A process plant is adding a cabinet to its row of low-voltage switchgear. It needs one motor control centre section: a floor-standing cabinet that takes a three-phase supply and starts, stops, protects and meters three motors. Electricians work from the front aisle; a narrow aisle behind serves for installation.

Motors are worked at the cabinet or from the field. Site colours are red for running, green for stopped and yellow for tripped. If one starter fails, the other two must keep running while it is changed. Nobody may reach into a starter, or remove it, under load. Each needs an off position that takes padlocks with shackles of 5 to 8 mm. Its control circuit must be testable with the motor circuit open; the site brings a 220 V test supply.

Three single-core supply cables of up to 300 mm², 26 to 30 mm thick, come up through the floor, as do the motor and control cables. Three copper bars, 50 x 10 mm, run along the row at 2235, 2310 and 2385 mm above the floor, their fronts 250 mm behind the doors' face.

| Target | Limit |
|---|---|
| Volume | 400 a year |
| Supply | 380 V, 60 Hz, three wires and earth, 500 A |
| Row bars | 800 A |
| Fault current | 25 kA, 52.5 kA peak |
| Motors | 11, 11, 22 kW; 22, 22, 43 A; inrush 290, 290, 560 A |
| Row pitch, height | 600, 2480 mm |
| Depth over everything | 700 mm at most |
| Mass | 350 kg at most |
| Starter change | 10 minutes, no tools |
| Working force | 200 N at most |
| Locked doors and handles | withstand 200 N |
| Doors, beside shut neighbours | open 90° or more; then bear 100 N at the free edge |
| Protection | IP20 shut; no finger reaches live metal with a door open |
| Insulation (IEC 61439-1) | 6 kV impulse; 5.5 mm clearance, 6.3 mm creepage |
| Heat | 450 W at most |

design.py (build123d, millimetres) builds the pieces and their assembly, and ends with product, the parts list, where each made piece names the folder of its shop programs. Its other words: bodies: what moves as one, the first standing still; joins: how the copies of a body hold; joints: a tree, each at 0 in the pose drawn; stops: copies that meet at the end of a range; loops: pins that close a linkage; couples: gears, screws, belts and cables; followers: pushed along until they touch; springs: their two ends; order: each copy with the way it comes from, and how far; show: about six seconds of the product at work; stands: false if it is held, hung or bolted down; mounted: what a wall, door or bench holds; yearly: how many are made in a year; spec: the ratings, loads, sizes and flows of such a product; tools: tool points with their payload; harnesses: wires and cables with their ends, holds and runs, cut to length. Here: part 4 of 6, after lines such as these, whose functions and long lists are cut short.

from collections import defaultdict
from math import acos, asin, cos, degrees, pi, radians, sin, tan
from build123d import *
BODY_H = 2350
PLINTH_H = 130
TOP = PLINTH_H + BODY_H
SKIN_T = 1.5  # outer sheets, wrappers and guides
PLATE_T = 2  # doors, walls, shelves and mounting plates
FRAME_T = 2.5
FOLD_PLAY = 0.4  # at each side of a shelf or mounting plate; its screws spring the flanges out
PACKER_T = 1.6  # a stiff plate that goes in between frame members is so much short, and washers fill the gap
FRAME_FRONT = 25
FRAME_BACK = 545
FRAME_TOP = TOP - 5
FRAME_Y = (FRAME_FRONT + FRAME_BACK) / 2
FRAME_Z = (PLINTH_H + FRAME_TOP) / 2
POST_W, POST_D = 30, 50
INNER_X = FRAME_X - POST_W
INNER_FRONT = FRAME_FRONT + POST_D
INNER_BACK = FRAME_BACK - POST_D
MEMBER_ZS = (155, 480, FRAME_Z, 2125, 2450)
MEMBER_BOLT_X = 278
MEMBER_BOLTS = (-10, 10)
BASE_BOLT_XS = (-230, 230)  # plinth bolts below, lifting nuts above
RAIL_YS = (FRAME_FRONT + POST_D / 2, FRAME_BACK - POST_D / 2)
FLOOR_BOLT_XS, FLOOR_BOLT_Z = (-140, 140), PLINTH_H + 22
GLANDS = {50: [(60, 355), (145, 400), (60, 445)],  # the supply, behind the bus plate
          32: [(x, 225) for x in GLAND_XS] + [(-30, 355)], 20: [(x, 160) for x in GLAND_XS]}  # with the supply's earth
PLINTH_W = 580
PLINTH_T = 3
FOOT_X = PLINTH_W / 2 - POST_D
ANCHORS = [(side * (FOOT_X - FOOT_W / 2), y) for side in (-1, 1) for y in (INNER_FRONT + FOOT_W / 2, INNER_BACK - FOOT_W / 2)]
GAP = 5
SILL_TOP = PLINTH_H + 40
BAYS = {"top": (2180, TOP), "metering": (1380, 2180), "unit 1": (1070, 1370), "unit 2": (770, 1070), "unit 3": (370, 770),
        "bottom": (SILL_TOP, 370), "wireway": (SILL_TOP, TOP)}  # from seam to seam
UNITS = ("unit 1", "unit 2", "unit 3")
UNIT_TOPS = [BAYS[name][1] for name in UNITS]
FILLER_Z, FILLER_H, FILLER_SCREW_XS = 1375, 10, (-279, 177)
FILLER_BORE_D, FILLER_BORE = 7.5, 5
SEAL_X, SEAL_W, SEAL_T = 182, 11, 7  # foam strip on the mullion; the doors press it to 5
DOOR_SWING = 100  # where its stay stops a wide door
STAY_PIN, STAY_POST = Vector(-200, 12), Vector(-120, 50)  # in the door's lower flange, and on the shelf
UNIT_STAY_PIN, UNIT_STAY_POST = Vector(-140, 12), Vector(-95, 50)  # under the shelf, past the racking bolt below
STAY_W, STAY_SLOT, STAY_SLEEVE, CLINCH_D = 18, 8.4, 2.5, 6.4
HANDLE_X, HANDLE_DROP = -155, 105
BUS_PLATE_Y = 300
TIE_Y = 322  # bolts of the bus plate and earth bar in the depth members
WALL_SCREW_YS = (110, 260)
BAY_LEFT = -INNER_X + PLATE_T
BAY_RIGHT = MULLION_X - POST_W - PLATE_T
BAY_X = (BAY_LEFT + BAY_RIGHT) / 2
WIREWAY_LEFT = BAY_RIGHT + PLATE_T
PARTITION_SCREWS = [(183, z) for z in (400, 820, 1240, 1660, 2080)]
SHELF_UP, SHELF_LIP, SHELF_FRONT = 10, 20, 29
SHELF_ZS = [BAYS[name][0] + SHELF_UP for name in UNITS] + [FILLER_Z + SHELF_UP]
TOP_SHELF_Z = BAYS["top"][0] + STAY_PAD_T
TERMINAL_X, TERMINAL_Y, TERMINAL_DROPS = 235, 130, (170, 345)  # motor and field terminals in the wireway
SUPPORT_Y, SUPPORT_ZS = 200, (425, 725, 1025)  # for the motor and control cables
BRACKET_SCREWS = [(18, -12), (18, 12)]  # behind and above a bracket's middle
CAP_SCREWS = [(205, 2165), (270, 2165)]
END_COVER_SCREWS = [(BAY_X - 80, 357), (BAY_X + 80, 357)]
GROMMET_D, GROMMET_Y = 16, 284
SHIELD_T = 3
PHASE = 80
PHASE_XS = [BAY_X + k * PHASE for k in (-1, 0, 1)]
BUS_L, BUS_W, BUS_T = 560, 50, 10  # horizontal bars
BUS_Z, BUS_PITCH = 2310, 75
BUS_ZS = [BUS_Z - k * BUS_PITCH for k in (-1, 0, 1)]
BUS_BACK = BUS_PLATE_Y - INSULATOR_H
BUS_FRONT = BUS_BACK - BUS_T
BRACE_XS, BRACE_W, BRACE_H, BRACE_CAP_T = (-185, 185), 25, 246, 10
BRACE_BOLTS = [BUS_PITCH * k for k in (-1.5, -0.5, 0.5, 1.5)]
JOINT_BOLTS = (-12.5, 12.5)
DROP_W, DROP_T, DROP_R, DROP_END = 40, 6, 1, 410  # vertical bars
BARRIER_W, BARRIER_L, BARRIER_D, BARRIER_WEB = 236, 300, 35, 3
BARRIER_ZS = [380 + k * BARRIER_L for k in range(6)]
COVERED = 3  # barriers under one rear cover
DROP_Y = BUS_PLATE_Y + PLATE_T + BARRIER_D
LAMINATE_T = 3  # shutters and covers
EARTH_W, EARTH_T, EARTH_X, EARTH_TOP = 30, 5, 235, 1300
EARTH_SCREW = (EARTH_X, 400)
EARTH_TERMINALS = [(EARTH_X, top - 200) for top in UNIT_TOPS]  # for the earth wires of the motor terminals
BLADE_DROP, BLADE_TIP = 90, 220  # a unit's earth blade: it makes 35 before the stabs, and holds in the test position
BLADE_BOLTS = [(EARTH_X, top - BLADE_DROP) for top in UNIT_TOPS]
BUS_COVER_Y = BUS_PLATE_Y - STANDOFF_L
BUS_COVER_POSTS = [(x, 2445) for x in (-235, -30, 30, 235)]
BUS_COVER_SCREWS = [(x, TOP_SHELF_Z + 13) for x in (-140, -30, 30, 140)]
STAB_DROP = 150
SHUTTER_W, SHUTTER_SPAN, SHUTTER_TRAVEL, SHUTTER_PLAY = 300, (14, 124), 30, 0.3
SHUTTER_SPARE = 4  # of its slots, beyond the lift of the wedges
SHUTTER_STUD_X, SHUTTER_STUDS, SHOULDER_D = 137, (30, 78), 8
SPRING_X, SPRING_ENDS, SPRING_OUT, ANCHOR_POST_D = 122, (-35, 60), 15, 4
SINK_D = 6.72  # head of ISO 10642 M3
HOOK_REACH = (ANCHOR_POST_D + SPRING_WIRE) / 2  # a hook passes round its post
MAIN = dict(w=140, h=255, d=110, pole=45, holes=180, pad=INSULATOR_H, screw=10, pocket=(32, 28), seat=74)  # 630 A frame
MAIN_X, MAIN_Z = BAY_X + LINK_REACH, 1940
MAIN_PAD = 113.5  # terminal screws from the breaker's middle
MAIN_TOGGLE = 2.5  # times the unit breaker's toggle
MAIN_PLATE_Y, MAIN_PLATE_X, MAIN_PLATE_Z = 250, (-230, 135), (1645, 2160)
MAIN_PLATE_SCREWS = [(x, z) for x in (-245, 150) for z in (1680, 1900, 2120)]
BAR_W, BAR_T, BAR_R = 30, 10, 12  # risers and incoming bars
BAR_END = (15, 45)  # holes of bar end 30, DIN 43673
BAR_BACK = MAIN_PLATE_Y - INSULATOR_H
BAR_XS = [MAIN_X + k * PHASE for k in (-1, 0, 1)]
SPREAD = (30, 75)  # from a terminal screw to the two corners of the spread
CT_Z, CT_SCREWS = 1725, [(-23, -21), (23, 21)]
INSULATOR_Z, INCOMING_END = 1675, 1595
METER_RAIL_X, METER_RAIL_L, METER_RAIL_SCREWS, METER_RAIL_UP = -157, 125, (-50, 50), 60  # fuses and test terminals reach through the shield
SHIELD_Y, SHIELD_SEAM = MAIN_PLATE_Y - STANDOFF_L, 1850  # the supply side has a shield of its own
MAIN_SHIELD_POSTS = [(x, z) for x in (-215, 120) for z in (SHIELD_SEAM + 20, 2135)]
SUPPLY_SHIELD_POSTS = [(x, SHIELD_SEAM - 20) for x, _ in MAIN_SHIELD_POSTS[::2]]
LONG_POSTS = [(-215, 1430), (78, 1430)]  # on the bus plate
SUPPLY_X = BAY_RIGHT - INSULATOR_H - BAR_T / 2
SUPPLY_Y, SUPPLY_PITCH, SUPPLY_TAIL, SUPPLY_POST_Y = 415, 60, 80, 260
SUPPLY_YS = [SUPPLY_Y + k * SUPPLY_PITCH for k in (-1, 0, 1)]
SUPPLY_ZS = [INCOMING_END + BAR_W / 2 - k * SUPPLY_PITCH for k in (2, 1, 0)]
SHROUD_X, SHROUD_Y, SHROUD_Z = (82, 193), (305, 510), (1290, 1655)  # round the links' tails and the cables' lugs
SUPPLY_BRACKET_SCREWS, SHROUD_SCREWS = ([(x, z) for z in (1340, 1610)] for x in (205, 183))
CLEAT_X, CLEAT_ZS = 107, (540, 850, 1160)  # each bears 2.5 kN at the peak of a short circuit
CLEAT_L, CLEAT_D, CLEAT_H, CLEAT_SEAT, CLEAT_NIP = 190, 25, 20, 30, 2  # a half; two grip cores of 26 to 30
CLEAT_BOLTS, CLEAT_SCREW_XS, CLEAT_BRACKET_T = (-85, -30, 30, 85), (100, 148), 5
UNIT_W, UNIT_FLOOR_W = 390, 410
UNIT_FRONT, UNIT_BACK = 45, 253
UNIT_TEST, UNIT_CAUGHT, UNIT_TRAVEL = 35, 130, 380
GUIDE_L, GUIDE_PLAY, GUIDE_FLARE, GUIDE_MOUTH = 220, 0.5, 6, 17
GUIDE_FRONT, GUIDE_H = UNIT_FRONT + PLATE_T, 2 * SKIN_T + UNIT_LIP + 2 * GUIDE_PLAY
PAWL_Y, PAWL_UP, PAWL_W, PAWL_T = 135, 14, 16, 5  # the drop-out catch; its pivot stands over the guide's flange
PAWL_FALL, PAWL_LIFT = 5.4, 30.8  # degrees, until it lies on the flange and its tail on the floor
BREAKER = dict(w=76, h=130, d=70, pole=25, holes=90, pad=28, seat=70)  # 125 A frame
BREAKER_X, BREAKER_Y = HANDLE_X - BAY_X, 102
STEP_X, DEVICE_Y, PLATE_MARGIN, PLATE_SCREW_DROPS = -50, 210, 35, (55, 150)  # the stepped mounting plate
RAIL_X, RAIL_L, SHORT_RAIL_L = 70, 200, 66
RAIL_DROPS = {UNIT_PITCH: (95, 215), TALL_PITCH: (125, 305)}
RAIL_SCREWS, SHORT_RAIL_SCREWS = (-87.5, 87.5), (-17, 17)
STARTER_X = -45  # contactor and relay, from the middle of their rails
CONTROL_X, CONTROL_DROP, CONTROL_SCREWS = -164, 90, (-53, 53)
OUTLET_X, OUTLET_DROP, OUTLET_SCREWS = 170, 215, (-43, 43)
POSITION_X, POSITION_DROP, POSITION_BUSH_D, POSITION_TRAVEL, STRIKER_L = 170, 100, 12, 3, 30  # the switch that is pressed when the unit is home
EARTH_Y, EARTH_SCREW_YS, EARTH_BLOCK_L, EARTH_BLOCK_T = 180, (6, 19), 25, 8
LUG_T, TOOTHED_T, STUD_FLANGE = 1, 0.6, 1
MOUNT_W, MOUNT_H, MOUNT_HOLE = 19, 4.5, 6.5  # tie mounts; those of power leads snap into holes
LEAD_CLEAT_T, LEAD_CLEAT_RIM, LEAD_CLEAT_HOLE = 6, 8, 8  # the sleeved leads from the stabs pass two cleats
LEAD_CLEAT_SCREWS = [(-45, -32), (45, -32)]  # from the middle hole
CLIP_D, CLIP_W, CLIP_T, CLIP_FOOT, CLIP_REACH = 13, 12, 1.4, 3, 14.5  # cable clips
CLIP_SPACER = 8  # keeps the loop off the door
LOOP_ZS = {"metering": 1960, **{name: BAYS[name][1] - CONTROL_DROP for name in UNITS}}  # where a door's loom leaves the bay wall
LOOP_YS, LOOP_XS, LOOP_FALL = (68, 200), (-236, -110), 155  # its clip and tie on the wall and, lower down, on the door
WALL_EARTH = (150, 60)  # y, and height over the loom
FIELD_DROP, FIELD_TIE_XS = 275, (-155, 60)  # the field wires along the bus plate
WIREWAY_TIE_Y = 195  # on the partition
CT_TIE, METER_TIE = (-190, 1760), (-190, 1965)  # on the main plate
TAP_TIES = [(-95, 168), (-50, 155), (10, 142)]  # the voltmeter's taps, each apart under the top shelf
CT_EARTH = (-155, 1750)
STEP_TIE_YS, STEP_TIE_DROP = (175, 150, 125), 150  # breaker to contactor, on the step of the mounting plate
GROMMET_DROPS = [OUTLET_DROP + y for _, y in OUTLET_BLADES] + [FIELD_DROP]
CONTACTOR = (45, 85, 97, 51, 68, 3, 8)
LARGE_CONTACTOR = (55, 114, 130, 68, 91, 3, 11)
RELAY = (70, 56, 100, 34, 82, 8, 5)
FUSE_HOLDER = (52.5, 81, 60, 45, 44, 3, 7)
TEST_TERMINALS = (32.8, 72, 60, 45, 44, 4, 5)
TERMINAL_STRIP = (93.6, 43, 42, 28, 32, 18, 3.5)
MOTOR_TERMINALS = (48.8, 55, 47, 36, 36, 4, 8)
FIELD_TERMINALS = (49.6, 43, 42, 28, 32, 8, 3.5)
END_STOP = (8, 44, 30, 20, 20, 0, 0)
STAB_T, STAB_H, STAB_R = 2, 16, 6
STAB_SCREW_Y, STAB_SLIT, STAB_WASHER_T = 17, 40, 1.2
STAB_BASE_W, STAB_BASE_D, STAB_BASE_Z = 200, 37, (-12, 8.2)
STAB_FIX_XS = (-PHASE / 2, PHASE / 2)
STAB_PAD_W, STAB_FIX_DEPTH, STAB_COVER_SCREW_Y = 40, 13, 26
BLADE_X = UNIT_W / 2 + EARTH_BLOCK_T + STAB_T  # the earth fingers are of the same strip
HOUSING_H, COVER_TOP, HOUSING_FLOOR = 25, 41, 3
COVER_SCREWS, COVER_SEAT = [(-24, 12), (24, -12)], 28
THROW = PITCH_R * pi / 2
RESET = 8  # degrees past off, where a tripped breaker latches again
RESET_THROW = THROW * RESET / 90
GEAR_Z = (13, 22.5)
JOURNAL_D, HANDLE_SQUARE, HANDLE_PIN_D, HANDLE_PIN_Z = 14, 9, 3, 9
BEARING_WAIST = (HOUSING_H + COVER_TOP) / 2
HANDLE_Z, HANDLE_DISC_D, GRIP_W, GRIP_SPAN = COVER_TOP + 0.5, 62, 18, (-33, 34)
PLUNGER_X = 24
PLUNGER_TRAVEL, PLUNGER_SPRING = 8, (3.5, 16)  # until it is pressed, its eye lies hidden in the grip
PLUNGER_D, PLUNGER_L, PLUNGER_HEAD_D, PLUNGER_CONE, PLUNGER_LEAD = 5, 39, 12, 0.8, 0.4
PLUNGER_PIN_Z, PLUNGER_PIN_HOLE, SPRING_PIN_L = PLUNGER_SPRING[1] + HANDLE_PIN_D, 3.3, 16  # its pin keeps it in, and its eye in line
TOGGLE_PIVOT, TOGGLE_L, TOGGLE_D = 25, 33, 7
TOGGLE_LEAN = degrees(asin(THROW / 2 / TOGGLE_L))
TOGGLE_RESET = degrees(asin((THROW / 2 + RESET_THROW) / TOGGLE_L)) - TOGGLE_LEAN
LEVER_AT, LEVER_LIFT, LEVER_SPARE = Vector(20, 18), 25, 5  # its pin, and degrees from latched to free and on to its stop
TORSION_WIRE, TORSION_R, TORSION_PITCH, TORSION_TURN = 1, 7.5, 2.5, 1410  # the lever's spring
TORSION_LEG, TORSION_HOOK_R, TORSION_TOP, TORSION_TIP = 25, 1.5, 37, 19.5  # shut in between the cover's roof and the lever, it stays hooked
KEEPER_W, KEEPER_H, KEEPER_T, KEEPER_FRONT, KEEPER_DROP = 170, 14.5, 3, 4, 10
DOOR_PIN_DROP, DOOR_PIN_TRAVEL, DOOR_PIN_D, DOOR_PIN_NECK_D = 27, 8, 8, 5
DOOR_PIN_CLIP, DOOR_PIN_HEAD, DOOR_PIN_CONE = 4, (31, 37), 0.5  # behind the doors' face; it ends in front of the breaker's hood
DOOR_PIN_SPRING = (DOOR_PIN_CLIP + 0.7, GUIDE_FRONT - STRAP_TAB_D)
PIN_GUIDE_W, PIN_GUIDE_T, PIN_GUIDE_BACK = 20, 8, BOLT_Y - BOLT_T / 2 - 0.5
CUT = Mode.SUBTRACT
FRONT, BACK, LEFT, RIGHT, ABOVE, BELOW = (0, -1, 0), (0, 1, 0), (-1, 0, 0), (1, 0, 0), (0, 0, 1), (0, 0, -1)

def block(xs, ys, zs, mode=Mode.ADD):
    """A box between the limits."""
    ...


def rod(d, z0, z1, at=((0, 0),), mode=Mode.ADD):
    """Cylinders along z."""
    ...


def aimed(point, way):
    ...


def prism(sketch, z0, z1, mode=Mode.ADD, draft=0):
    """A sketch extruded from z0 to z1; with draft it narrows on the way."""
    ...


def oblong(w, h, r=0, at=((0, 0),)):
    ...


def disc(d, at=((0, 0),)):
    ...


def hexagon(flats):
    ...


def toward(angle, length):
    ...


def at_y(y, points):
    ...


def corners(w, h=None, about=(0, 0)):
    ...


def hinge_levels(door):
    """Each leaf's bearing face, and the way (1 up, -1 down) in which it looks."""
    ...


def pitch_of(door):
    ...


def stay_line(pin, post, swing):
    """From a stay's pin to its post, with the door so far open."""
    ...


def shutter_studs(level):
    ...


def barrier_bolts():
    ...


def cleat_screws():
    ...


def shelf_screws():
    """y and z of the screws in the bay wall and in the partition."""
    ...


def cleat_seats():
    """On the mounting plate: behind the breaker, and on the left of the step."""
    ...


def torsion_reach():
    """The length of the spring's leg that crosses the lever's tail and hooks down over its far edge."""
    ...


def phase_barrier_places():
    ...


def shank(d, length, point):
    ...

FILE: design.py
def shoulder_screw(t=LAMINATE_T):
    neck = t + 2 * SHUTTER_PLAY
    with BuildPart() as screw:
        rod(SHOULDER_D, 0, neck)
        rod(13, neck, neck + 3)
        prism(hexagon(4), neck, neck + 3, CUT)
        shank(5, 6, 0.5)
    return screw.part


def anchor_post(base, hook):
    """A hexagon, and a headed post round which a spring's hook lies at that height."""
    prism(hexagon(7), 0, base)
    rod(ANCHOR_POST_D, base, hook + 5)
    rod(6, hook + 5, hook + 6)


def make_spring_anchor():
    with BuildPart() as anchor:
        anchor_post(10, SPRING_OUT)
        shank(4, 5, 0.5)
    return anchor.part


def make_shutter_anchor():
    with BuildPart() as anchor:
        anchor_post(7.5, SPRING_OUT - LAMINATE_T)
        rod(3, 0, 6, mode=CUT)
    return anchor.part


def make_countersunk_screw():
    """ISO 10642 M3 x 8."""
    with BuildPart() as screw:
        Cone(1.5, SINK_D / 2, SINK_D / 2 - 1.5, align=(Align.CENTER, Align.CENTER, Align.MAX))
        shank(3, 8, 0.3)
        prism(hexagon(2), -1.3, 0, CUT)
    return screw.part


def make_tie_mount():
    with BuildPart() as mount:
        prism(oblong(MOUNT_W, MOUNT_W, 2), 0, 1.5)
        prism(oblong(10, 10, 1), 1.5, MOUNT_H)
        for w, h in ((4, 12), (12, 4)):
            prism(oblong(w, h), 1.5, MOUNT_H - 1.2, CUT)
    return mount.part


def make_push_mount():
    """A tie mount on a split arrowhead."""
    saddle = make_tie_mount()
    with BuildPart() as mount:
        rod(MOUNT_HOLE - 0.1, -PLATE_T, 0)
        prism(disc(MOUNT_HOLE + 1), -PLATE_T, -PLATE_T - 4, draft=15)
        prism(oblong(3, 2 * MOUNT_HOLE), -PLATE_T - 4, 0, CUT)
        add(saddle)
    return mount.part


def make_roof_plug():
    with BuildPart() as plug:
        rod(20, 0, 3)
        block((-10, 10), (-0.8, 0.8), (1.5, 3), CUT)
        shank(12, 12, 0.6)
    return plug.part


# ================================================================ Where each copy stands, in the order of assembly

PLACES = defaultdict(list)
BODIES = defaultdict(list, cabinet=[])
JOINS, JOINTS, STOPS, LOOPS, COUPLES, FOLLOWERS, SPRINGS = [], [], [], [], [], [], []


def facing(x, y, z, turn=0):
    """The place of a piece whose +z looks at the operator."""
    return Pos(x, y, z) * Rot(90, 0, 0) * Rot(0, 0, turn)


def spot(where, x=0, y=0, z=0):
    return [round(v, 3) for v in (where * Pos(x, y, z)).position]


def place(piece, places, body="cabinet"):
    """Sets copies of a piece, and gives their names."""
    names = []
    for where in places:
        PLACES[piece].append(where)
        names.append(f"{piece}-{len(PLACES[piece])}")
    BODIES[body] += names
    return names


def copies(piece, shape):
    return [where * shape for where in PLACES[piece]]


def one(piece, where=Location(), body="cabinet"):
    return place(piece, [where], body)[0]


def put(copies, way=None, travel=0, then=(), **more):
    """A step of the order. then: the further moves of the way out."""
    step = {"put": [copies] if isinstance(copies, str) else list(copies), **more}
    if then:
        return {**step, "path": [[travel * v for v in way], *map(list, then)]}
    return {**step, "from": list(way), "travel": travel} if way else step


def fasten(piece, points, way, travel=20, body="cabinet", then=()):
    """A step for screws, nuts or washers, whose heads look the way they come from."""
    return put(place(piece, [aimed(p, way) for p in points], body), way, travel, then)


def group(name, steps, way, travel, **more):
    return [{"group": name, "steps": steps}, put("@" + name, way, travel, **more)]


def join(these, those, how):
    JOINS.extend([a, b, how] for a in these for b in those)


def joint(name, kind, on, at, axis, span, **more):
    JOINTS.append({"name": name, "type": kind, "on": on, "moves": name, "at": list(at), "axis": list(axis), "range": list(span), **more})


def stop(name, at, *between):
    STOPS.append({"joint": name, "at": at, "between": list(between)})


def tie_mounts(on, points, way, body="cabinet"):
    step = fasten("Tie mount", points, way, 10, body)
    join(step["put"], [on], "glue")  # self-adhesive
    return step


def push_mounts(on, points, way, body="cabinet"):
    step = fasten("Push mount", points, way, 10, body)
    join(step["put"], [on], "snap")
    return step


def earth_stacks(seats, way, body="cabinet"):
    """On each earth stud a toothed washer, the wire's lug, and a nut."""
    nuts = [Vector(seat) + Vector(way) * (TOOTHED_T + LUG_T) for seat in seats]
    return [fasten("Toothed washer M5", seats, way, body=body), fasten("Nut M5", nuts, way, body=body)]


def earth_points(sheet, seats, way):
    """Studs clinched into a galvanised sheet from behind, with their washers and nuts."""
    studs = place("Clinch stud M5", [aimed(Vector(seat) - Vector(way) * PLATE_T, way) for seat in seats])
    join(studs, [sheet], "press")
    return [put(studs, [-v for v in way], 20), *earth_stacks(seats, way)]


def cable_clips(seats, way, body="cabinet"):
    """Each hangs from its screw or stud."""
    return put(place("Cable clip", [Plane(seat, ABOVE, way).location * Pos(-CLIP_REACH, 0, 0) for seat in seats], body), way, 20)


def bus_joint(bolt, points, way, grip, length, then=(), d=8):
    """Bolts and nuts, each on a conical washer; points lie under the heads' washers."""
    back, t = tuple(-v for v in way), d / 4
    off = lambda by: [tuple(Vector(p) + Vector(way) * by) for p in points]
    return [fasten(f"Conical washer M{d}", points, way, 10, then=then), fasten(bolt, off(t), way, length + 3, then=then),
            fasten(f"Conical washer M{d}", off(-grip), back, 18), fasten(f"Nut M{d}", off(-grip - t), back, 16)]


def plinth():
    fronts = place("Plinth front", [Pos(0, FRAME_FRONT, 0), Pos(0, FRAME_FRONT, PLINTH_H) * Rot(0, 180, 0)])
    rear = one("Plinth rear", Pos(0, FRAME_BACK, 0) * Rot(0, 0, 180))
    sides = place("Plinth side", [Pos(-PLINTH_W / 2, FRAME_Y, 0), Pos(PLINTH_W / 2, FRAME_Y, 0) * Rot(0, 0, 180)])
    splice = one("Plinth splice", facing(0, FRAME_FRONT + 2 * PLINTH_T, PLINTH_H / 2))
    join(sides, [rear], "weld")  # MIG
    join(fronts, [splice], "weld")
    for front, side in zip(fronts, sides[::-1]):
        join([front], [side], "weld")
    feet = place("Anchor foot", [Pos(side * FOOT_X, y) * Rot(0, 0, 90 * k) for k, (side, y) in enumerate(((-1, INNER_FRONT), (1, INNER_FRONT), (1, INNER_BACK), (-1, INNER_BACK)))])
    for foot, channels in zip(feet, ((sides[0], fronts[1]), (sides[1], fronts[0]), (sides[1], rear), (sides[0], rear))):
        join([foot], channels, "weld")
    return [put(rear), put(sides, FRONT, 60), put(fronts, FRONT, 60), put(splice, BACK, 60), put(feet, ABOVE, PLINTH_H + 10)]

def weld_nuts(y, z):
    return place("Weld nut M12", [aimed((x, y, z), BELOW) for x in BASE_BOLT_XS])


def subframe(posts, y, turn):
    """Two posts and two rails, MIG welded, with the lifting nuts under the top."""
    rails = place("Frame rail", [Pos(0, y, z) * Rot(0, 0, turn) * Rot(0, flip, 0) * Pos(0, -POST_D / 2, 0) for z, flip in ((PLINTH_H, 0), (FRAME_TOP, 180))])
    nuts = weld_nuts(y, FRAME_TOP - FRAME_T)
    join(posts, rails, "weld")
    join(nuts, rails[1:], "weld")
    return rails, [put(rails[1]), put(nuts, BELOW, 50), put(posts[0], LEFT, 20), put(posts[1], RIGHT, 20), put(rails[0], BELOW, 50)]


def depth_members(levels):
    steps = []
    for side, way in ((-1, LEFT), (1, RIGHT)):
        ends = [(side * MEMBER_BOLT_X, z + dz) for z in levels for dz in MEMBER_BOLTS]
        steps += [put(place("Depth member", [Pos(side * INNER_X, 0, z) * Rot(0, 90 - 90 * side, 0) for z in levels]), way, 40),
                  fasten("Bolt M6x12", at_y(INNER_FRONT + FRAME_T, ends), BACK), fasten("Bolt M6x12", at_y(INNER_BACK - FRAME_T, ends), FRONT)]
    return steps


def frame():
    posts = [one("Left post"), one("Right post")]
    rails, front = subframe(posts, RAIL_YS[0], 0)
    mullion, sill = one("Mullion"), one("Sill", facing(0, 0, (PLINTH_H + SILL_TOP - GAP / 2) / 2))
    join([mullion], rails, "weld")
    pad = one("Stay pad", Pos(STAY_POST.X, STAY_POST.Y, SILL_TOP))
    join([sill, pad], rails[:1], "weld")
    front += [put(mullion, FRONT, 60), put(pad, ABOVE, 20), put(sill, FRONT, 20)]
    _, rear = subframe(place("Rear post", [Pos(0, 0, 2 * FRAME_Z) * Rot(0, 180, 0), Location()]), RAIL_YS[1], 180)
    base = lambda z: [(x, y, z) for x in BASE_BOLT_XS for y in RAIL_YS]
    steps = group("front frame", front, ABOVE, 50) + group("rear frame", rear, ABOVE, 50)
    steps += [fasten("Washer M12", base(PLINTH_H + FRAME_T), ABOVE, 45), fasten("Bolt M12x25", base(PLINTH_H + FRAME_T + 2.5), ABOVE, 70)]
    steps += [fasten("Nut M12", [(x, y, z)], BELOW, 30, then=[(-x / 2, (FRAME_Y - y) / 2, 0), (0, 0, TOP)]) for x, y, z in base(PLINTH_H - PLINTH_T)]
    steps += depth_members(MEMBER_ZS[:-1])
    floor = [(x, FLOOR_BOLT_Z) for x in FLOOR_BOLT_XS]
    glands = [put(one("Gland plate", Pos(0, 0, PLINTH_H)))]
    for size, places in GLANDS.items():
        glands += [fasten(f"Gland M{size}", [(x, y, PLINTH_H + PLATE_T) for x, y in places], ABOVE), fasten(f"Gland nut M{size}", [(x, y, PLINTH_H) for x, y in places], BELOW)]
    plugs = fasten("Access plug", [(x, y, PLINTH_H + PLATE_T) for x, y in ANCHORS], ABOVE)
    join(plugs["put"], ["Gland plate-1"], "snap")
    steps += group("gland plate", glands + [plugs], ABOVE, 80) + [put(place("Washer M6", [aimed(at, FRONT) for at in at_y(INNER_BACK, floor)]), ABOVE, 30)]
    steps += [fasten("Bolt M6x12", at_y(INNER_FRONT + PLATE_T, floor), BACK), fasten("Bolt M6x12", at_y(INNER_BACK - PACKER_T - PLATE_T, floor), FRONT),
              put(one("Earth bar", Pos(0, BUS_PLATE_Y, MEMBER_ZS[0])), ABOVE, 60)]
    return steps + [fasten("Bolt M6x12", [(side * (INNER_X - EARTH_T), TIE_Y, MEMBER_ZS[0])], way) for side, way in ((-1, RIGHT), (1, LEFT))]


def vertical_bus():
    back = DROP_Y + BARRIER_D
    bars = [one(f"Vertical bar L{k + 1}", Pos(x, DROP_Y, DROP_END)) for k, x in enumerate(PHASE_XS)]
    steps = [put(one("Bus barrier", facing(BAY_X, DROP_Y - BARRIER_D, z) * Rot(0, 180, 0)), BACK, 50) for z in BARRIER_ZS]
    steps += [put(bars, BACK, 40)] + [put(one("Bus barrier", facing(BAY_X, back, z)), BACK, 50) for z in BARRIER_ZS]
    return steps + [put(place("Barrier cover", [facing(BAY_X, back + LAMINATE_T, z) for z in BARRIER_ZS[::COVERED]]), BACK, 20),
                    fasten("Cap screw M5x80", at_y(back + LAMINATE_T, barrier_bolts()), BACK, 100),
                    put(one("Bus end cover"), BELOW, 50), fasten("Screw M5x10", at_y(BUS_PLATE_Y + 2 * PLATE_T, END_COVER_SCREWS), BACK)]


def shutter(n, level):
    name, face = f"shutter {n}", BUS_PLATE_Y - SHUTTER_PLAY
    plate = one("Shutter", facing(BAY_X, face, level), name)
    studs = fasten("Shutter screw", at_y(BUS_PLATE_Y, shutter_studs(level)), FRONT)
    xs, (low, high), y = (BAY_X - SPRING_X, BAY_X + SPRING_X), (level + z for z in SPRING_ENDS), BUS_PLATE_Y - SPRING_OUT
    anchored = [put(plate), fasten("Shutter anchor", [(x, face - LAMINATE_T, high) for x in xs], FRONT, body=name),
                fasten("Countersunk screw M3x8", [(x, face, high) for x in xs], BACK, body=name)]
    steps = [*group(name, anchored, FRONT, 20), studs, fasten("Spring anchor", [(x, BUS_PLATE_Y, low) for x in xs], FRONT)]
    low, high = low - HOOK_REACH, high + HOOK_REACH
    springs = place("Shutter spring", [Pos(x, y, low) for x in xs])
    SPRINGS.extend({"copy": spring, "from": ["cabinet", [x, y, low]], "to": [name, [x, y, high]]} for spring, x in zip(springs, xs))
    joint(name, "slide", "cabinet", (BAY_X, face, level + SHUTTER_STUDS[1]), ABOVE, (-SHUTTER_TRAVEL, SHUTTER_SPARE))
    stop(name, -SHUTTER_TRAVEL, plate, studs["put"][0])
    stop(name, SHUTTER_SPARE, plate, studs["put"][0])
    FOLLOWERS.append({"joint": name, "between": [plate, f"Stab base-{n}"], "toward": -1})
    return steps + [put(springs, FRONT, 20)]


def on_rail(rail, where, rows, screws, body="cabinet"):
    """A rail with its screws, and rows of devices (first x, [(piece, sizes), ...]) between end stops."""
    name = one(rail, where, body)
    steps = [put(name, FRONT, 20), fasten("Screw M4x8", [spot(where, x, 0, 1) for x in screws], FRONT, body=body)]
    for x, devices in rows:
        for piece, sizes in [("End stop", END_STOP), *devices, ("End stop", END_STOP)]:
            copy = one(piece, where * Pos(x + sizes[0] / 2, 0, 0), body)
            steps.append(put(copy, RIGHT, screws[1] + 14 - x))  # a sprung catch also lets it clip on from the front
            if piece == "End stop":
                join([copy], [name], "clamp")
            x += sizes[0]
    return steps


def centred(*devices):
    """One row about the middle of its rail."""
    return [(-END_STOP[0] - sum(sizes[0] for _, sizes in devices) / 2, devices)]


def breaker(piece, size, where, body, name, scale):
    pivot = where * Pos(0, 0, size["d"] - TOGGLE_PIVOT * scale)
    parts = [one(piece, where, body), one(piece + " toggle", pivot * Rot(TOGGLE_LEAN, 0, 0), name)]
    joint(name, "hinge", body, spot(pivot), LEFT, (-round(TOGGLE_RESET) - 1, round(2 * TOGGLE_LEAN) + 1), holds_by=parts)
    return parts


def incomer():
    """Breaker, incoming bars, current transformers, their test terminals and the meter fuses on the main plate."""
    front, pad = BAR_BACK - BAR_T, MAIN_Z - MAIN_PAD
    poles, posts = [MAIN_X + k * MAIN["pole"] for k in (-1, 0, 1)], [(x, INSULATOR_Z) for x in BAR_XS]
    steps = [put(one("Main plate")), *earth_points("Main plate-1", at_y(MAIN_PLATE_Y, [CT_EARTH]), FRONT), tie_mounts("Main plate-1", at_y(MAIN_PLATE_Y, [CT_TIE, METER_TIE]), FRONT),
             fasten("Rail standoff", [(METER_RAIL_X + x, MAIN_PLATE_Y, MAIN_Z) for x in METER_RAIL_SCREWS], FRONT)]
    steps += on_rail("Meter rail", facing(METER_RAIL_X, MAIN_PLATE_Y - METER_RAIL_UP, MAIN_Z), centred(("Test terminals", TEST_TERMINALS), ("Fuse holder", FUSE_HOLDER)), METER_RAIL_SCREWS)
    seat = facing(MAIN_X, MAIN_PLATE_Y, MAIN_Z)
    steps += [put(breaker("Main breaker", MAIN, seat, "cabinet", "main toggle", MAIN_TOGGLE) + [one("Main breaker pads", seat)], FRONT, 100),
              put(place("Phase barrier", [seat * where for where in phase_barrier_places()]), FRONT, 120),
              fasten("Cap screw M5x80", at_y(MAIN_PLATE_Y - MAIN["seat"], corners(MAIN["pole"], MAIN["holes"], (MAIN_X, MAIN_Z))), FRONT, 125),
              fasten("Insulator", at_y(MAIN_PLATE_Y, posts), FRONT), fasten("Bolt M8x12", at_y(MAIN_PLATE_Y + PLATE_T, posts), BACK)]
    bars = [one("Outer incoming bar", facing(poles[0], BAR_BACK, pad, 180)), one("Middle incoming bar", facing(poles[1], BAR_BACK, pad, 180)),
            one("Outer incoming bar", facing(poles[2], front, pad) * Rot(180, 0, 0))]
    for k, (bar, x) in enumerate(zip(bars, BAR_XS), 1):
        steps += group(f"incoming L{k}", [put(bar), put(one("Current transformer", facing(x, MAIN_PLATE_Y, CT_Z)), BELOW, 170)], FRONT, 130)
    pads = [(x, pad) for x in poles]
    return steps + [fasten("Screw M4x8", [(x + dx, MAIN_PLATE_Y - 3, CT_Z + dz) for x in BAR_XS for dx, dz in CT_SCREWS], FRONT, 100),
                    fasten("Conical washer M10", at_y(front, pads), FRONT, 70), fasten("Cap screw M10x25", at_y(front - 2.5, pads), FRONT, 90),
                    fasten("Conical washer M8", at_y(front, posts), FRONT), fasten("Bolt M8x25", at_y(front - 2, posts), FRONT, 35)]


def bus_panel():
    """Everything that the bus plate carries; it is built lying down."""
    steps = [put(one("Bus plate"))] + vertical_bus()
    for n, top in enumerate(UNIT_TOPS, 1):
        steps += shutter(n, top - STAB_DROP) + [tie_mounts("Bus plate-1", [(x, BUS_PLATE_Y, top - FIELD_DROP) for x in FIELD_TIE_XS], FRONT),
                                                fasten("Striker", [(BAY_X + POSITION_X, BUS_PLATE_Y, top - POSITION_DROP)], FRONT)]
        for piece, x, z, screws in (("Control socket", CONTROL_X, top - CONTROL_DROP, CONTROL_SCREWS), ("Outlet socket", OUTLET_X, top - OUTLET_DROP, OUTLET_SCREWS)):
            steps += [put(one(piece, facing(BAY_X + x, BUS_PLATE_Y, z)), FRONT, 30), fasten("Plug screw", [(BAY_X + x, BUS_PLATE_Y, z + dz) for dz in screws], FRONT, 40)]
    steps.append(put(place("Bus link", [Pos(x, BUS_BACK, z) for x, z in zip(PHASE_XS, BUS_ZS)]), FRONT, 110))
    steps += bus_joint("Bolt M8x25", [(x + 1.5 * DROP_T, DROP_Y, z + dz) for x, z in zip(PHASE_XS, BUS_ZS) for dz in JOINT_BOLTS], RIGHT, 2 * DROP_T, 25)
    steps += [put(place("Bus brace", [facing(x, BUS_PLATE_Y, BUS_Z) for x in BRACE_XS]), FRONT, 50),
              put([one(f"Horizontal bar L{k + 1}", facing(0, BUS_BACK, z)) for k, z in enumerate(BUS_ZS)], FRONT, 30),
              put(place("Brace cap", [facing(x, BUS_FRONT, BUS_Z) for x in BRACE_XS]), FRONT, 20)]
    cap = BUS_FRONT - BRACE_CAP_T
    steps += bus_joint("Bolt M8x75", [(x, cap, BUS_Z + z) for x in BRACE_XS for z in BRACE_BOLTS], FRONT, BUS_PLATE_Y + PLATE_T - cap, 75)
    steps += group("incomer", incomer(), FRONT, 100) + [fasten("Screw M5x10", at_y(BUS_PLATE_Y - PLATE_T, MAIN_PLATE_SCREWS), FRONT, 65)]
    pads = [(MAIN_X + k * MAIN["pole"], MAIN_Z + MAIN_PAD) for k in (-1, 0, 1)]
    steps += [put([one(f"Riser L{k + 1}", facing(x, BAR_BACK, z)) for k, (x, z) in enumerate(pads)], FRONT, 120),
              fasten("Conical washer M10", at_y(BAR_BACK - BAR_T, pads), FRONT, 70), fasten("Cap screw M10x25", at_y(BAR_BACK - BAR_T - 2.5, pads), FRONT, 90)]
    steps += bus_joint("Bolt M8x40", [(x, BUS_FRONT - BAR_T, z + dz) for x, z in zip(BAR_XS, BUS_ZS) for dz in JOINT_BOLTS], FRONT, BAR_T + BUS_T + DROP_T, 40)
    taps, lug = [((x + bar) / 2, z + sum(SPREAD) / 2) for (x, z), bar in zip(pads, BAR_XS)], BAR_BACK - BAR_T - LUG_T
    steps += [fasten("Conical washer M4", at_y(lug, taps), FRONT, 70), fasten("Screw M4x8", at_y(lug - 1, taps), FRONT, 70)]
    return steps + earth_riser() + partition() + supply_links()


def earth_riser():
    face = BUS_PLATE_Y - EARTH_T
    return [put(one("Earth riser", facing(EARTH_X, BUS_PLATE_Y, MEMBER_ZS[0])), FRONT, 12), fasten("Screw M5x10", at_y(face, [EARTH_SCREW]), FRONT),
            fasten("Screw M6x10", at_y(face - LUG_T, EARTH_TERMINALS), FRONT), put(place("Earth blade", [Pos(0, 0, z) for _, z in BLADE_BOLTS]), FRONT, 20),
            *bus_joint("Bolt M8x25", at_y(face - EARTH_T, BLADE_BOLTS), FRONT, 2 * EARTH_T + PLATE_T, 25)]


def link_insulators(ys):
    """On the partition, or on the bracket in line with it."""
    at = lambda x: [(x, y, z) for y, z in zip(ys, SUPPLY_ZS)]
    return [fasten("Insulator", at(BAY_RIGHT), LEFT), fasten("Bolt M8x12", at(WIREWAY_LEFT), RIGHT)]


def link_bolts(ys):
    at = lambda x: [(x - BAR_T / 2, y, z) for y, z in zip(ys, SUPPLY_ZS)]
    return [fasten("Conical washer M8", at(SUPPLY_X), LEFT), fasten("Bolt M8x25", at(SUPPLY_X - 2), LEFT, 30)]


def supply_links():
    ys, joints = [SUPPLY_POST_Y] * 3, [(x, INCOMING_END + end) for x in BAR_XS for end in BAR_END]
    return [*link_insulators(ys), *(put(one(f"Supply link L{k}"), FRONT, BUS_PLATE_Y) for k in (3, 2, 1)), *link_bolts(ys),
            *bus_joint("Bolt M10x40", at_y(BAR_BACK - 2 * BAR_T, joints), FRONT, 2 * BAR_T, 40, d=10)]


def supply_way():
    """From behind, once the bus panel stands: the links' rear insulators, the cleats of the site's cables, and the shroud."""
    back = BUS_PLATE_Y + PLATE_T
    halves = [place("Cleat half", [Pos(CLEAT_X, SUPPLY_Y, z) * Rot(0, 0, turn) for z in CLEAT_ZS]) for turn in (-90, 90)]
    return [*group("supply bracket", [put(one("Supply bracket")), *link_insulators(SUPPLY_YS)], BACK, 250),
            fasten("Screw M5x10", at_y(back + PLATE_T, SUPPLY_BRACKET_SCREWS), BACK), *link_bolts(SUPPLY_YS),
            put(place("Cleat bracket", [Pos(0, 0, z) for z in CLEAT_ZS]), BACK, 250), fasten("Screw M5x10", at_y(back + CLEAT_BRACKET_T, cleat_screws()), BACK),
            *(put(half, BACK, 250) for half in halves),
            fasten("Bolt M6x60", [(CLEAT_X + CLEAT_D, SUPPLY_Y + y, z) for z in CLEAT_ZS for y in CLEAT_BOLTS], RIGHT, 65),
            put(one("Supply shroud"), BACK, 250), fasten("Screw M5x10", at_y(SHROUD_Y[1] + SHIELD_T, SHROUD_SCREWS), BACK)]


def wireway_angles(piece, y, levels):
    return [put(place(piece, [Pos(WIREWAY_LEFT, y, z) for z in levels]), RIGHT, 30),
            fasten("Screw M5x10", [(WIREWAY_LEFT + PLATE_T, y + dy, z + dz) for z in levels for dy, dz in BRACKET_SCREWS], RIGHT)]


def partition():
    sheet = one("Partition")
    grommets = fasten("Grommet", [(WIREWAY_LEFT, GROMMET_Y, top - drop) for top in UNIT_TOPS for drop in GROMMET_DROPS], RIGHT, 30)
    join(grommets["put"], [sheet], "snap")
    return [put(sheet, FRONT, 20), fasten("Screw M5x10", at_y(BUS_PLATE_Y - PLATE_T, PARTITION_SCREWS), FRONT), grommets,
            push_mounts(sheet, [(WIREWAY_LEFT, WIREWAY_TIE_Y, top - drop) for top in UNIT_TOPS for drop in GROMMET_DROPS], RIGHT),
            *wireway_angles("Cable support", SUPPORT_Y, SUPPORT_ZS)]


def wireway():
    steps = wireway_angles("Terminal bracket", TERMINAL_Y, [top - drop for top in UNIT_TOPS for drop in TERMINAL_DROPS])
    steps += [put(one("Wireway cap"), RIGHT, 30), fasten("Screw M5x10", [(WIREWAY_LEFT + PLATE_T, y, z) for y, z in CAP_SCREWS], RIGHT)]
    for top in UNIT_TOPS:
        for drop, row in zip(TERMINAL_DROPS, (("Motor terminals", MOTOR_TERMINALS), ("Field terminals", FIELD_TERMINALS))):
            steps += on_rail("Short rail", facing(TERMINAL_X, TERMINAL_Y, top - drop), centred(row), SHORT_RAIL_SCREWS)
    return steps


def bay_wall():
    wall, levels = one("Bay wall"), LOOP_ZS.values()
    studs = earth_points(wall, [(BAY_LEFT, WALL_EARTH[0], z + WALL_EARTH[1]) for z in levels], RIGHT)
    return [*group("bay wall", [put(wall), *studs], RIGHT, 3, then=[(0, -BUS_PLATE_Y, 0)]),
            fasten("Screw M5x10", [(BAY_LEFT, y, z) for y in WALL_SCREW_YS for z in MEMBER_ZS[1:4]], RIGHT),
            tie_mounts(wall, [(BAY_LEFT, LOOP_YS[1], z) for z in levels], RIGHT), cable_clips([(BAY_LEFT, LOOP_YS[0], z + CLIP_REACH) for z in levels], RIGHT),
            fasten("Screw M5x10", [(BAY_LEFT + CLIP_FOOT, LOOP_YS[0], z + CLIP_REACH) for z in levels], RIGHT)]


def door_stay(bay, piece, pin, post, rider):
    """A slotted link, pinned to the door like a hinge leaf; its slot runs on the rider, which stands at the post."""
    name, z, along = bay + " stay", hinge_levels(bay)[1][0], stay_line(pin, post, 0).normalized()
    link = one(piece, Plane((pin.X, pin.Y, z), along, ABOVE).location, name)
    turn = DOOR_SWING + along.get_signed_angle(stay_line(pin, post, DOOR_SWING), Vector(ABOVE))
    joint(name, "hinge", bay + " door", (pin.X, pin.Y, z), ABOVE, (0, round(turn) + 2))
    LOOPS.append({"between": [name, "cabinet"], "type": "slot", "at": [post.X, post.Y, z + PLATE_T / 2], "axis": list(ABOVE), "along": list(along)})
    stop(bay + " door", DOOR_SWING, link, rider)
    return link


def stay_nut(shelf, z):
    step = fasten("Clinch nut M5", [STAY_POST + (0, 0, z - PLATE_T)], BELOW, 30)
    join(step["put"], [shelf], "press")
    return step


def unit_stay(unit, shelf, z):
    """The link lies under the shelf, out of the unit's way, on a sleeve that a stud and a flange nut clamp."""
    at = lambda down: [UNIT_STAY_POST + (0, 0, z - down)]
    stud, sleeve = one("Clinch stud M5", aimed(*at(0), BELOW)), fasten("Stay sleeve", at(PLATE_T), BELOW)
    link = door_stay(unit, "Unit stay", UNIT_STAY_PIN, UNIT_STAY_POST, *sleeve["put"])
    join([stud], [shelf], "press")
    return [put(link, (UNIT_STAY_PIN - UNIT_STAY_POST).normalized(), 300), put(stud, ABOVE, 20), sleeve, fasten("Flange nut M5", at(PLATE_T + STAY_SLEEVE), BELOW)]


def fitted_shelf(bay, z):
    """With the guides of the unit that it carries, the hold of the door's stay, and the keeper of the unit below."""
    shelf = one("Shelf", Pos(BAY_X, 0, z))
    guides = [one(piece, Pos(BAY_X + side * (UNIT_FLOOR_W / 2 + GUIDE_PLAY), GUIDE_FRONT, z)) for piece, side in (("Unit guide", -1), ("Catch guide", 1)) if bay in UNITS]
    keepers = place("Bolt keeper", [Pos(HANDLE_X, 0, top - KEEPER_DROP) for top in UNIT_TOPS if 0 < z - top < SHELF_LIP])
    join(guides, [shelf], "weld")  # spot welds
    join(keepers, [shelf], "weld")  # TIG
    steps = [put(shelf)] + [put(guide, ABOVE, 20) for guide in guides] + [put(keeper, FRONT, 20) for keeper in keepers]
    return steps + (unit_stay(bay, shelf, z) if bay in UNITS else [stay_nut(shelf, z)])


def shields():
    return [fasten("Standoff", at_y(MAIN_PLATE_Y, MAIN_SHIELD_POSTS + SUPPLY_SHIELD_POSTS), FRONT), fasten("Long standoff", at_y(BUS_PLATE_Y, LONG_POSTS), FRONT),
            put(one("Supply shield", facing(MAIN_X, SHIELD_Y, MAIN_Z)), FRONT, BUS_PLATE_Y),
            put(one("Main shield", facing(MAIN_X, SHIELD_Y, MAIN_Z)), FRONT, 30, then=[(0, 0, 3 - SHELF_LIP), (0, -SHIELD_Y, 0)]),
            fasten("Screw M5x10", at_y(SHIELD_Y - SHIELD_T, MAIN_SHIELD_POSTS + SUPPLY_SHIELD_POSTS + LONG_POSTS), FRONT)]


def interior():
    steps = group("bus panel", bus_panel(), ABOVE, BODY_H) + depth_members(MEMBER_ZS[-1:])
    steps += [fasten("Screw M5x10", at_y(INNER_FRONT + PLATE_T, PARTITION_SCREWS), BACK),
              put(place("Washer M6", [aimed((INNER_X, TIE_Y, z), LEFT) for z in MEMBER_ZS[1:]]), BACK, 30)]
    steps += [fasten("Bolt M6x12", [(x, TIE_Y, z) for z in MEMBER_ZS[1:]], way) for x, way in ((PLATE_T - INNER_X, RIGHT), (INNER_X - PACKER_T - PLATE_T, LEFT))]
    steps += bus_joint("Bolt M8x25", [(EARTH_X, BUS_PLATE_Y - EARTH_T, MEMBER_ZS[0])], FRONT, 2 * EARTH_T, 25, then=[(0, 0, 60)])
    steps += supply_way() + bay_wall() + wireway()
    for bay, z in zip((*UNITS, "metering"), SHELF_ZS):
        steps += group(f"{bay} shelf", fitted_shelf(bay, z), FRONT, BUS_PLATE_Y)
    top_shelf = one("Top shelf", Pos(BAY_X, 0, TOP_SHELF_Z))
    mounts = push_mounts(top_shelf, [(x, y, TOP_SHELF_Z - PLATE_T) for x, y in TAP_TIES], BELOW)
    steps += group("top shelf", [put(top_shelf), stay_nut(top_shelf, TOP_SHELF_Z), mounts], FRONT, BUS_PLATE_Y)
    lips = ((BAY_LEFT + FOLD_PLAY + PLATE_T, RIGHT), (BAY_RIGHT - FOLD_PLAY - PLATE_T, LEFT))
    steps += [fasten("Screw M5x10", [(x, y, z) for y, z in shelf_screws()], way, then=[(0, 0, -20)]) for x, way in lips]
    halves = place("Bus cover", [facing(0, BUS_COVER_Y - SHIELD_T / 2, BUS_Z) * Rot(0, flip, 0) for flip in (0, 180)])
    seal = one("Door seal", facing(SEAL_X + SEAL_W / 2, FRAME_FRONT, FRAME_Z))
    join([seal], ["Mullion-1"], "glue")  # self-adhesive
    return steps + [*shields(), fasten("Standoff", at_y(BUS_PLATE_Y, BUS_COVER_POSTS), FRONT),
                    *(put(half, FRONT, 10, then=[(-side * POST_D, 0, 0), (0, 0, 300)]) for half, side in zip(halves, (1, -1))),
                    fasten("Screw M5x10", at_y(BUS_COVER_Y - SHIELD_T, BUS_COVER_POSTS + BUS_COVER_SCREWS), FRONT),
                    put(one("Filler bar", Pos(0, 0, FILLER_Z)), FRONT, 20), fasten("Cap screw M4x25", [(x, FILLER_BORE, FILLER_Z) for x in FILLER_SCREW_XS], FRONT, 35), put(seal, FRONT, 30)]


def latch(name, where, body, kind="Latch"):
    """A quarter-turn latch; shut, its cam points along its +x."""
    housing, knob = one(kind + " body", where, body), one(kind + " knob", where, name)
    joint(name, "hinge", body, spot(where), FRONT, (0, 90), holds_by=[housing, knob])
    return [put([housing, knob], FRONT, 35), put(one(kind + " nut", where * Pos(0, 0, -PLATE_T - 4), body), BACK, 35), put(one(kind + " cam", where, name), BACK, 15)]


def door_interlock(name, where, unit, cam, housing):
    """The operator's cover, with the lever, its spring and the defeater."""
    pivot = where * Pos(LEVER_AT)
    lifted = pivot * Rot(0, 0, LEVER_LIFT)
    cover, spring, pin = one("Operator cover", where, unit), one("Lever spring", pivot, unit), one("Defeater pin", lifted, name)
    lever, nut = one("Interlock lever", lifted * Pos(0, 0, GEAR_Z[1]), name), fasten("Lock nut M4", [spot(pivot, z=GEAR_Z[1])], BACK, 15, name)
    hook = toward(TORSION_TURN - 90, TORSION_R) + toward(TORSION_TURN, torsion_reach())
    joint(name, "hinge", unit, spot(pivot, z=BEARING_WAIST), FRONT, (-LEVER_LIFT, LEVER_SPARE))
    stop(name, -LEVER_LIFT, lever, housing)
    stop(name, LEVER_SPARE, lever, housing)
    FOLLOWERS.append({"joint": name, "between": [lever, cam], "toward": -1})
    SPRINGS.append({"copy": spring, "from": [unit, spot(pivot, -TORSION_LEG, -TORSION_R, TORSION_TOP)], "to": [name, spot(pivot, hook.X, hook.Y, GEAR_Z[1])]})
    return [put(cover), put(spring, BACK, 20), put(pin, FRONT, 25), put(lever, BACK, 10), nut]


def rotary_operator(n, where, unit, case, toggle):
    """The handle turns a pinion, whose rack throws the toggle; at on, the pinion's cam lets a lever bar the door, and a bolt on the rack bars the unit."""
    turn, slide, push, swing = f"handle {n}", f"rack {n}", f"plunger {n}", f"interlock {n}"
    housing, rack = one("Operator housing", where, unit), one("Operator rack", where * Pos(0, -THROW / 2, 0), slide)
    bolt = one("Racking bolt", where * Pos(0, -THROW / 2, HOUSING_FLOOR), slide)
    pinion, cam = one("Operator pinion", where, turn), one("Interlock cam", where * Pos(0, 0, GEAR_Z[1]), turn)
    top, tail = where * Pos(0, 0, HANDLE_Z), where * Pos(PLUNGER_X, 0, HANDLE_Z)
    handle, pin = one("Operator handle", top, turn), one("Spring pin", top * Pos(0, SPRING_PIN_L / 2, HANDLE_PIN_Z) * Rot(90, 0, 0), turn)
    plunger, spring = one("Padlock plunger", tail, push), one("Plunger spring", tail * Pos(0, 0, PLUNGER_SPRING[0]), turn)
    key = one("Spring pin", tail * Pos(PLUNGER_HEAD_D / 2 - 0.5, 0, PLUNGER_PIN_Z) * Rot(0, -90, 0), push)
    join([pin], [pinion], "press")
    join([key], [plunger], "press")
    joint(turn, "hinge", unit, spot(where, z=COVER_SEAT), BACK, (-RESET, 90), holds_by=[case, toggle])
    joint(slide, "slide", unit, spot(where, z=HOUSING_FLOOR), ABOVE, (-round(RESET_THROW, 2), round(THROW, 2)))
    joint(push, "slide", turn, spot(tail), BACK, (0, PLUNGER_TRAVEL))
    stop(turn, -RESET, cam, housing)
    stop(turn, 90, cam, housing)
    stop(push, 0, key, handle)
    stop(push, PLUNGER_TRAVEL, plunger, f"Operator cover-{n}")
    COUPLES.append({"follows": slide, "drive": turn, "ratio": THROW / 90, "between": [rack, pinion]})
    FOLLOWERS.append({"joint": f"toggle {n}", "between": [toggle, rack], "pushed": True})
    SPRINGS.append({"copy": spring, "from": [turn, spot(tail, z=PLUNGER_SPRING[0])], "to": [push, spot(tail, z=PLUNGER_SPRING[1])]})
    return [put(housing, FRONT, 20), fasten("Cap screw M5x80", [spot(where, x, y, HOUSING_FLOOR) for x, y in corners(BREAKER["pole"], BREAKER["holes"])], FRONT, 105, unit),
            put(bolt, ABOVE, 70), put(rack, FRONT, 30), put(pinion, FRONT, 30), put(cam, FRONT, 40),
            *group(f"operator cover {n}", door_interlock(swing, where, unit, cam, housing), FRONT, 40),
            fasten("Tapping screw 2.9x13", [spot(where, x, y, COVER_SEAT) for x, y in COVER_SCREWS], FRONT, 45, unit),
            *group(turn, [put(handle), put(spring, FRONT, 25), put(plunger, FRONT, 30), put(key, RIGHT, 25)], FRONT, 20), put(pin, ABOVE, 20)]


def stab_block(n, origin, unit):
    back = origin * Pos(0, UNIT_BACK, -STAB_DROP)
    steps = [put(one("Stab base", back, unit))]
    for k in (-1, 0, 1):
        stab = back * Pos(k * PHASE, 0, 0)
        fingers = place("Stab finger", [stab, stab * Rot(0, 180, 0)], unit)
        screwed = [fasten(piece, [spot(stab, x, STAB_SCREW_Y)], way, body=unit) for piece, x, way in (
            ("Screw M5x12", STAB_T + LUG_T, RIGHT), ("Conical washer M5", -STAB_T, LEFT), ("Nut M5", -STAB_T - STAB_WASHER_T, LEFT))]
        steps += group(f"stab {n}.{k + 2}", [put(fingers[0]), put(fingers[1], LEFT, 20), *screwed], ABOVE, 40)
    steps += [put(one("Stab cover", back * Pos(0, 0, STAB_BASE_Z[1]), unit), ABOVE, 20),
              fasten("Tapping screw 4.2x13", [spot(back, x, STAB_COVER_SCREW_Y, STAB_BASE_Z[1] + LAMINATE_T) for x in STAB_FIX_XS], ABOVE, 30, unit)]
    return group(f"stab block {n}", steps, BACK, 30) + [fasten("Tapping screw 4.2x13", [spot(back, x, -SKIN_T) for x in STAB_FIX_XS], FRONT, 30, unit)]


def lead_cleats(origin, unit):
    """The one behind the breaker stands on spacers, clear of the hood's vents."""
    behind, step = (origin * seat.location for seat in cleat_seats())
    screws = lambda seat, z: [spot(seat, x, y, z) for x, y in LEAD_CLEAT_SCREWS]
    return [fasten("Clip spacer", screws(behind, 0), BACK, body=unit), put(one("Lead cleat", behind * Pos(0, 0, CLIP_SPACER), unit), BACK, 20),
            fasten("Screw M5x20", screws(behind, CLIP_SPACER + LEAD_CLEAT_T), BACK, 30, unit),
            put(one("Lead cleat", step, unit), LEFT, 20), fasten("Screw M5x12", screws(step, LEAD_CLEAT_T), LEFT, body=unit)]

def starter_panel(n, origin, unit, tall):
    face = lambda x, y, drop: origin * facing(x, y, -drop)
    contactor = ("Large contactor", LARGE_CONTACTOR) if tall else ("Contactor", CONTACTOR)
    upper, lower = RAIL_DROPS[pitch_of(unit)]
    plate = one("Tall mounting plate" if tall else "Mounting plate", origin, unit)
    steps = [put(plate), push_mounts(plate, [spot(origin, STEP_X + PLATE_T / 2, y, -STEP_TIE_DROP) for y in STEP_TIE_YS], RIGHT, unit), *lead_cleats(origin, unit)]
    steps += on_rail("Device rail", face(RAIL_X, DEVICE_Y, upper), [(STARTER_X - contactor[1][0] / 2 - END_STOP[0], [contactor]), (15, [("Fuse holder", FUSE_HOLDER)])], RAIL_SCREWS, unit)
    steps += on_rail("Device rail", face(RAIL_X, DEVICE_Y, lower), [(STARTER_X - RELAY[0] / 2 - END_STOP[0], [("Protection relay", RELAY), ("End stop", END_STOP), ("Terminal strip", TERMINAL_STRIP)])], RAIL_SCREWS, unit)
    seat = face(BREAKER_X, BREAKER_Y, HANDLE_DROP)
    parts = breaker("Large unit breaker" if tall else "Unit breaker", BREAKER, seat, unit, f"toggle {n}", 1)
    return steps + [put(parts, FRONT, 50)] + rotary_operator(n, face(BREAKER_X, BREAKER_Y - BREAKER["d"], HANDLE_DROP), unit, *parts)


def earth_contact(origin, unit):
    """Two fingers on the wrapper's right side grip the earth blade. The nuts' teeth bite through the zinc."""
    root = origin * Pos(BLADE_X, EARTH_Y, -BLADE_DROP)
    stack = [one("Earth block", root * Pos(-STAB_T, 0, 0) * Rot(0, -90, 0), unit), *place("Earth finger", [root * Rot(0, 180, 0), root], unit)]
    return [*(put(copy, RIGHT, 20) for copy in stack), fasten("Screw M5x20", [spot(root, STAB_T, y) for y in EARTH_SCREW_YS], RIGHT, 30, unit),
            fasten("Flange nut M5", [spot(root, -STAB_T - EARTH_BLOCK_T - SKIN_T, y) for y in EARTH_SCREW_YS], LEFT, body=unit)]


def position_switch(n, origin, unit):
    name, where = f"position {n}", origin * facing(POSITION_X, UNIT_BACK - SKIN_T, -POSITION_DROP)
    case, plunger = one("Position switch", where, unit), one("Position plunger", where, name)
    joint(name, "slide", unit, spot(where, z=-8), BACK, (0, POSITION_TRAVEL))  # its own spring returns it
    FOLLOWERS.append({"joint": name, "between": [plunger, f"Striker-{n}"], "toward": 1})
    return [put([case, plunger], FRONT, 60), fasten("Position nut", [spot(where, z=-SKIN_T)], BACK, body=unit)]


def catch_pawl(n, unit, floor, shell, freed):
    """It stops the unit on its way out, with the shutter shut and a third of the floor still in the guides."""
    name, pivot = f"pawl {n}", Vector(BAY_X + UNIT_W / 2, PAWL_Y, BAYS[unit][0] + SHELF_UP + GUIDE_H + PAWL_UP)
    nut, pawl = fasten("Clinch nut M5", [pivot - (SKIN_T, 0, 0)], LEFT, body=unit), one("Catch pawl", Plane(pivot + (SHUTTER_PLAY, 0, 0), BACK, RIGHT).location, name)
    join(nut["put"], [shell], "press")
    joint(name, "hinge", unit, pivot + (PAWL_T / 2, 0, 0), RIGHT, (-PAWL_FALL, PAWL_LIFT), after={**freed, unit: UNIT_CAUGHT}, holds_by="hand")
    stop(name, -PAWL_FALL, pawl, f"Catch guide-{n}")
    stop(name, PAWL_LIFT, pawl, floor)
    return [nut, put(pawl, RIGHT, 20), fasten("Pawl screw", [pivot], RIGHT, body=unit)]


def door_pin(n, unit, guide):
    name, z = f"door pin {n}", BAYS[unit][1] - DOOR_PIN_DROP
    at = lambda y: [HANDLE_X, y, z]
    pin, spring = one("Door pin", aimed(at(0), BACK), name), one("Door pin spring", aimed(at(DOOR_PIN_SPRING[0]), BACK), unit)
    clip = one("E-clip 4", facing(*at(DOOR_PIN_CLIP), -90) * Rot(180, 0, 0), name)
    door = f"{DOOR_PIECES[unit]}-{[DOOR_PIECES[bay] for bay in UNITS[:n]].count(DOOR_PIECES[unit])}"
    joint(name, "slide", unit, at(PIN_GUIDE_BACK - PIN_GUIDE_T), FRONT, (0, DOOR_PIN_TRAVEL))
    stop(name, DOOR_PIN_TRAVEL, pin, guide)
    FOLLOWERS.append({"joint": name, "between": [pin, door], "toward": 1})
    SPRINGS.append({"copy": spring, "from": [unit, at(DOOR_PIN_SPRING[1])], "to": [name, at(DOOR_PIN_SPRING[0])]})
    return [put(pin, BACK, 40, then=[(0, 0, 30)]), put(spring, FRONT, 25), put(clip, ABOVE, 20)]
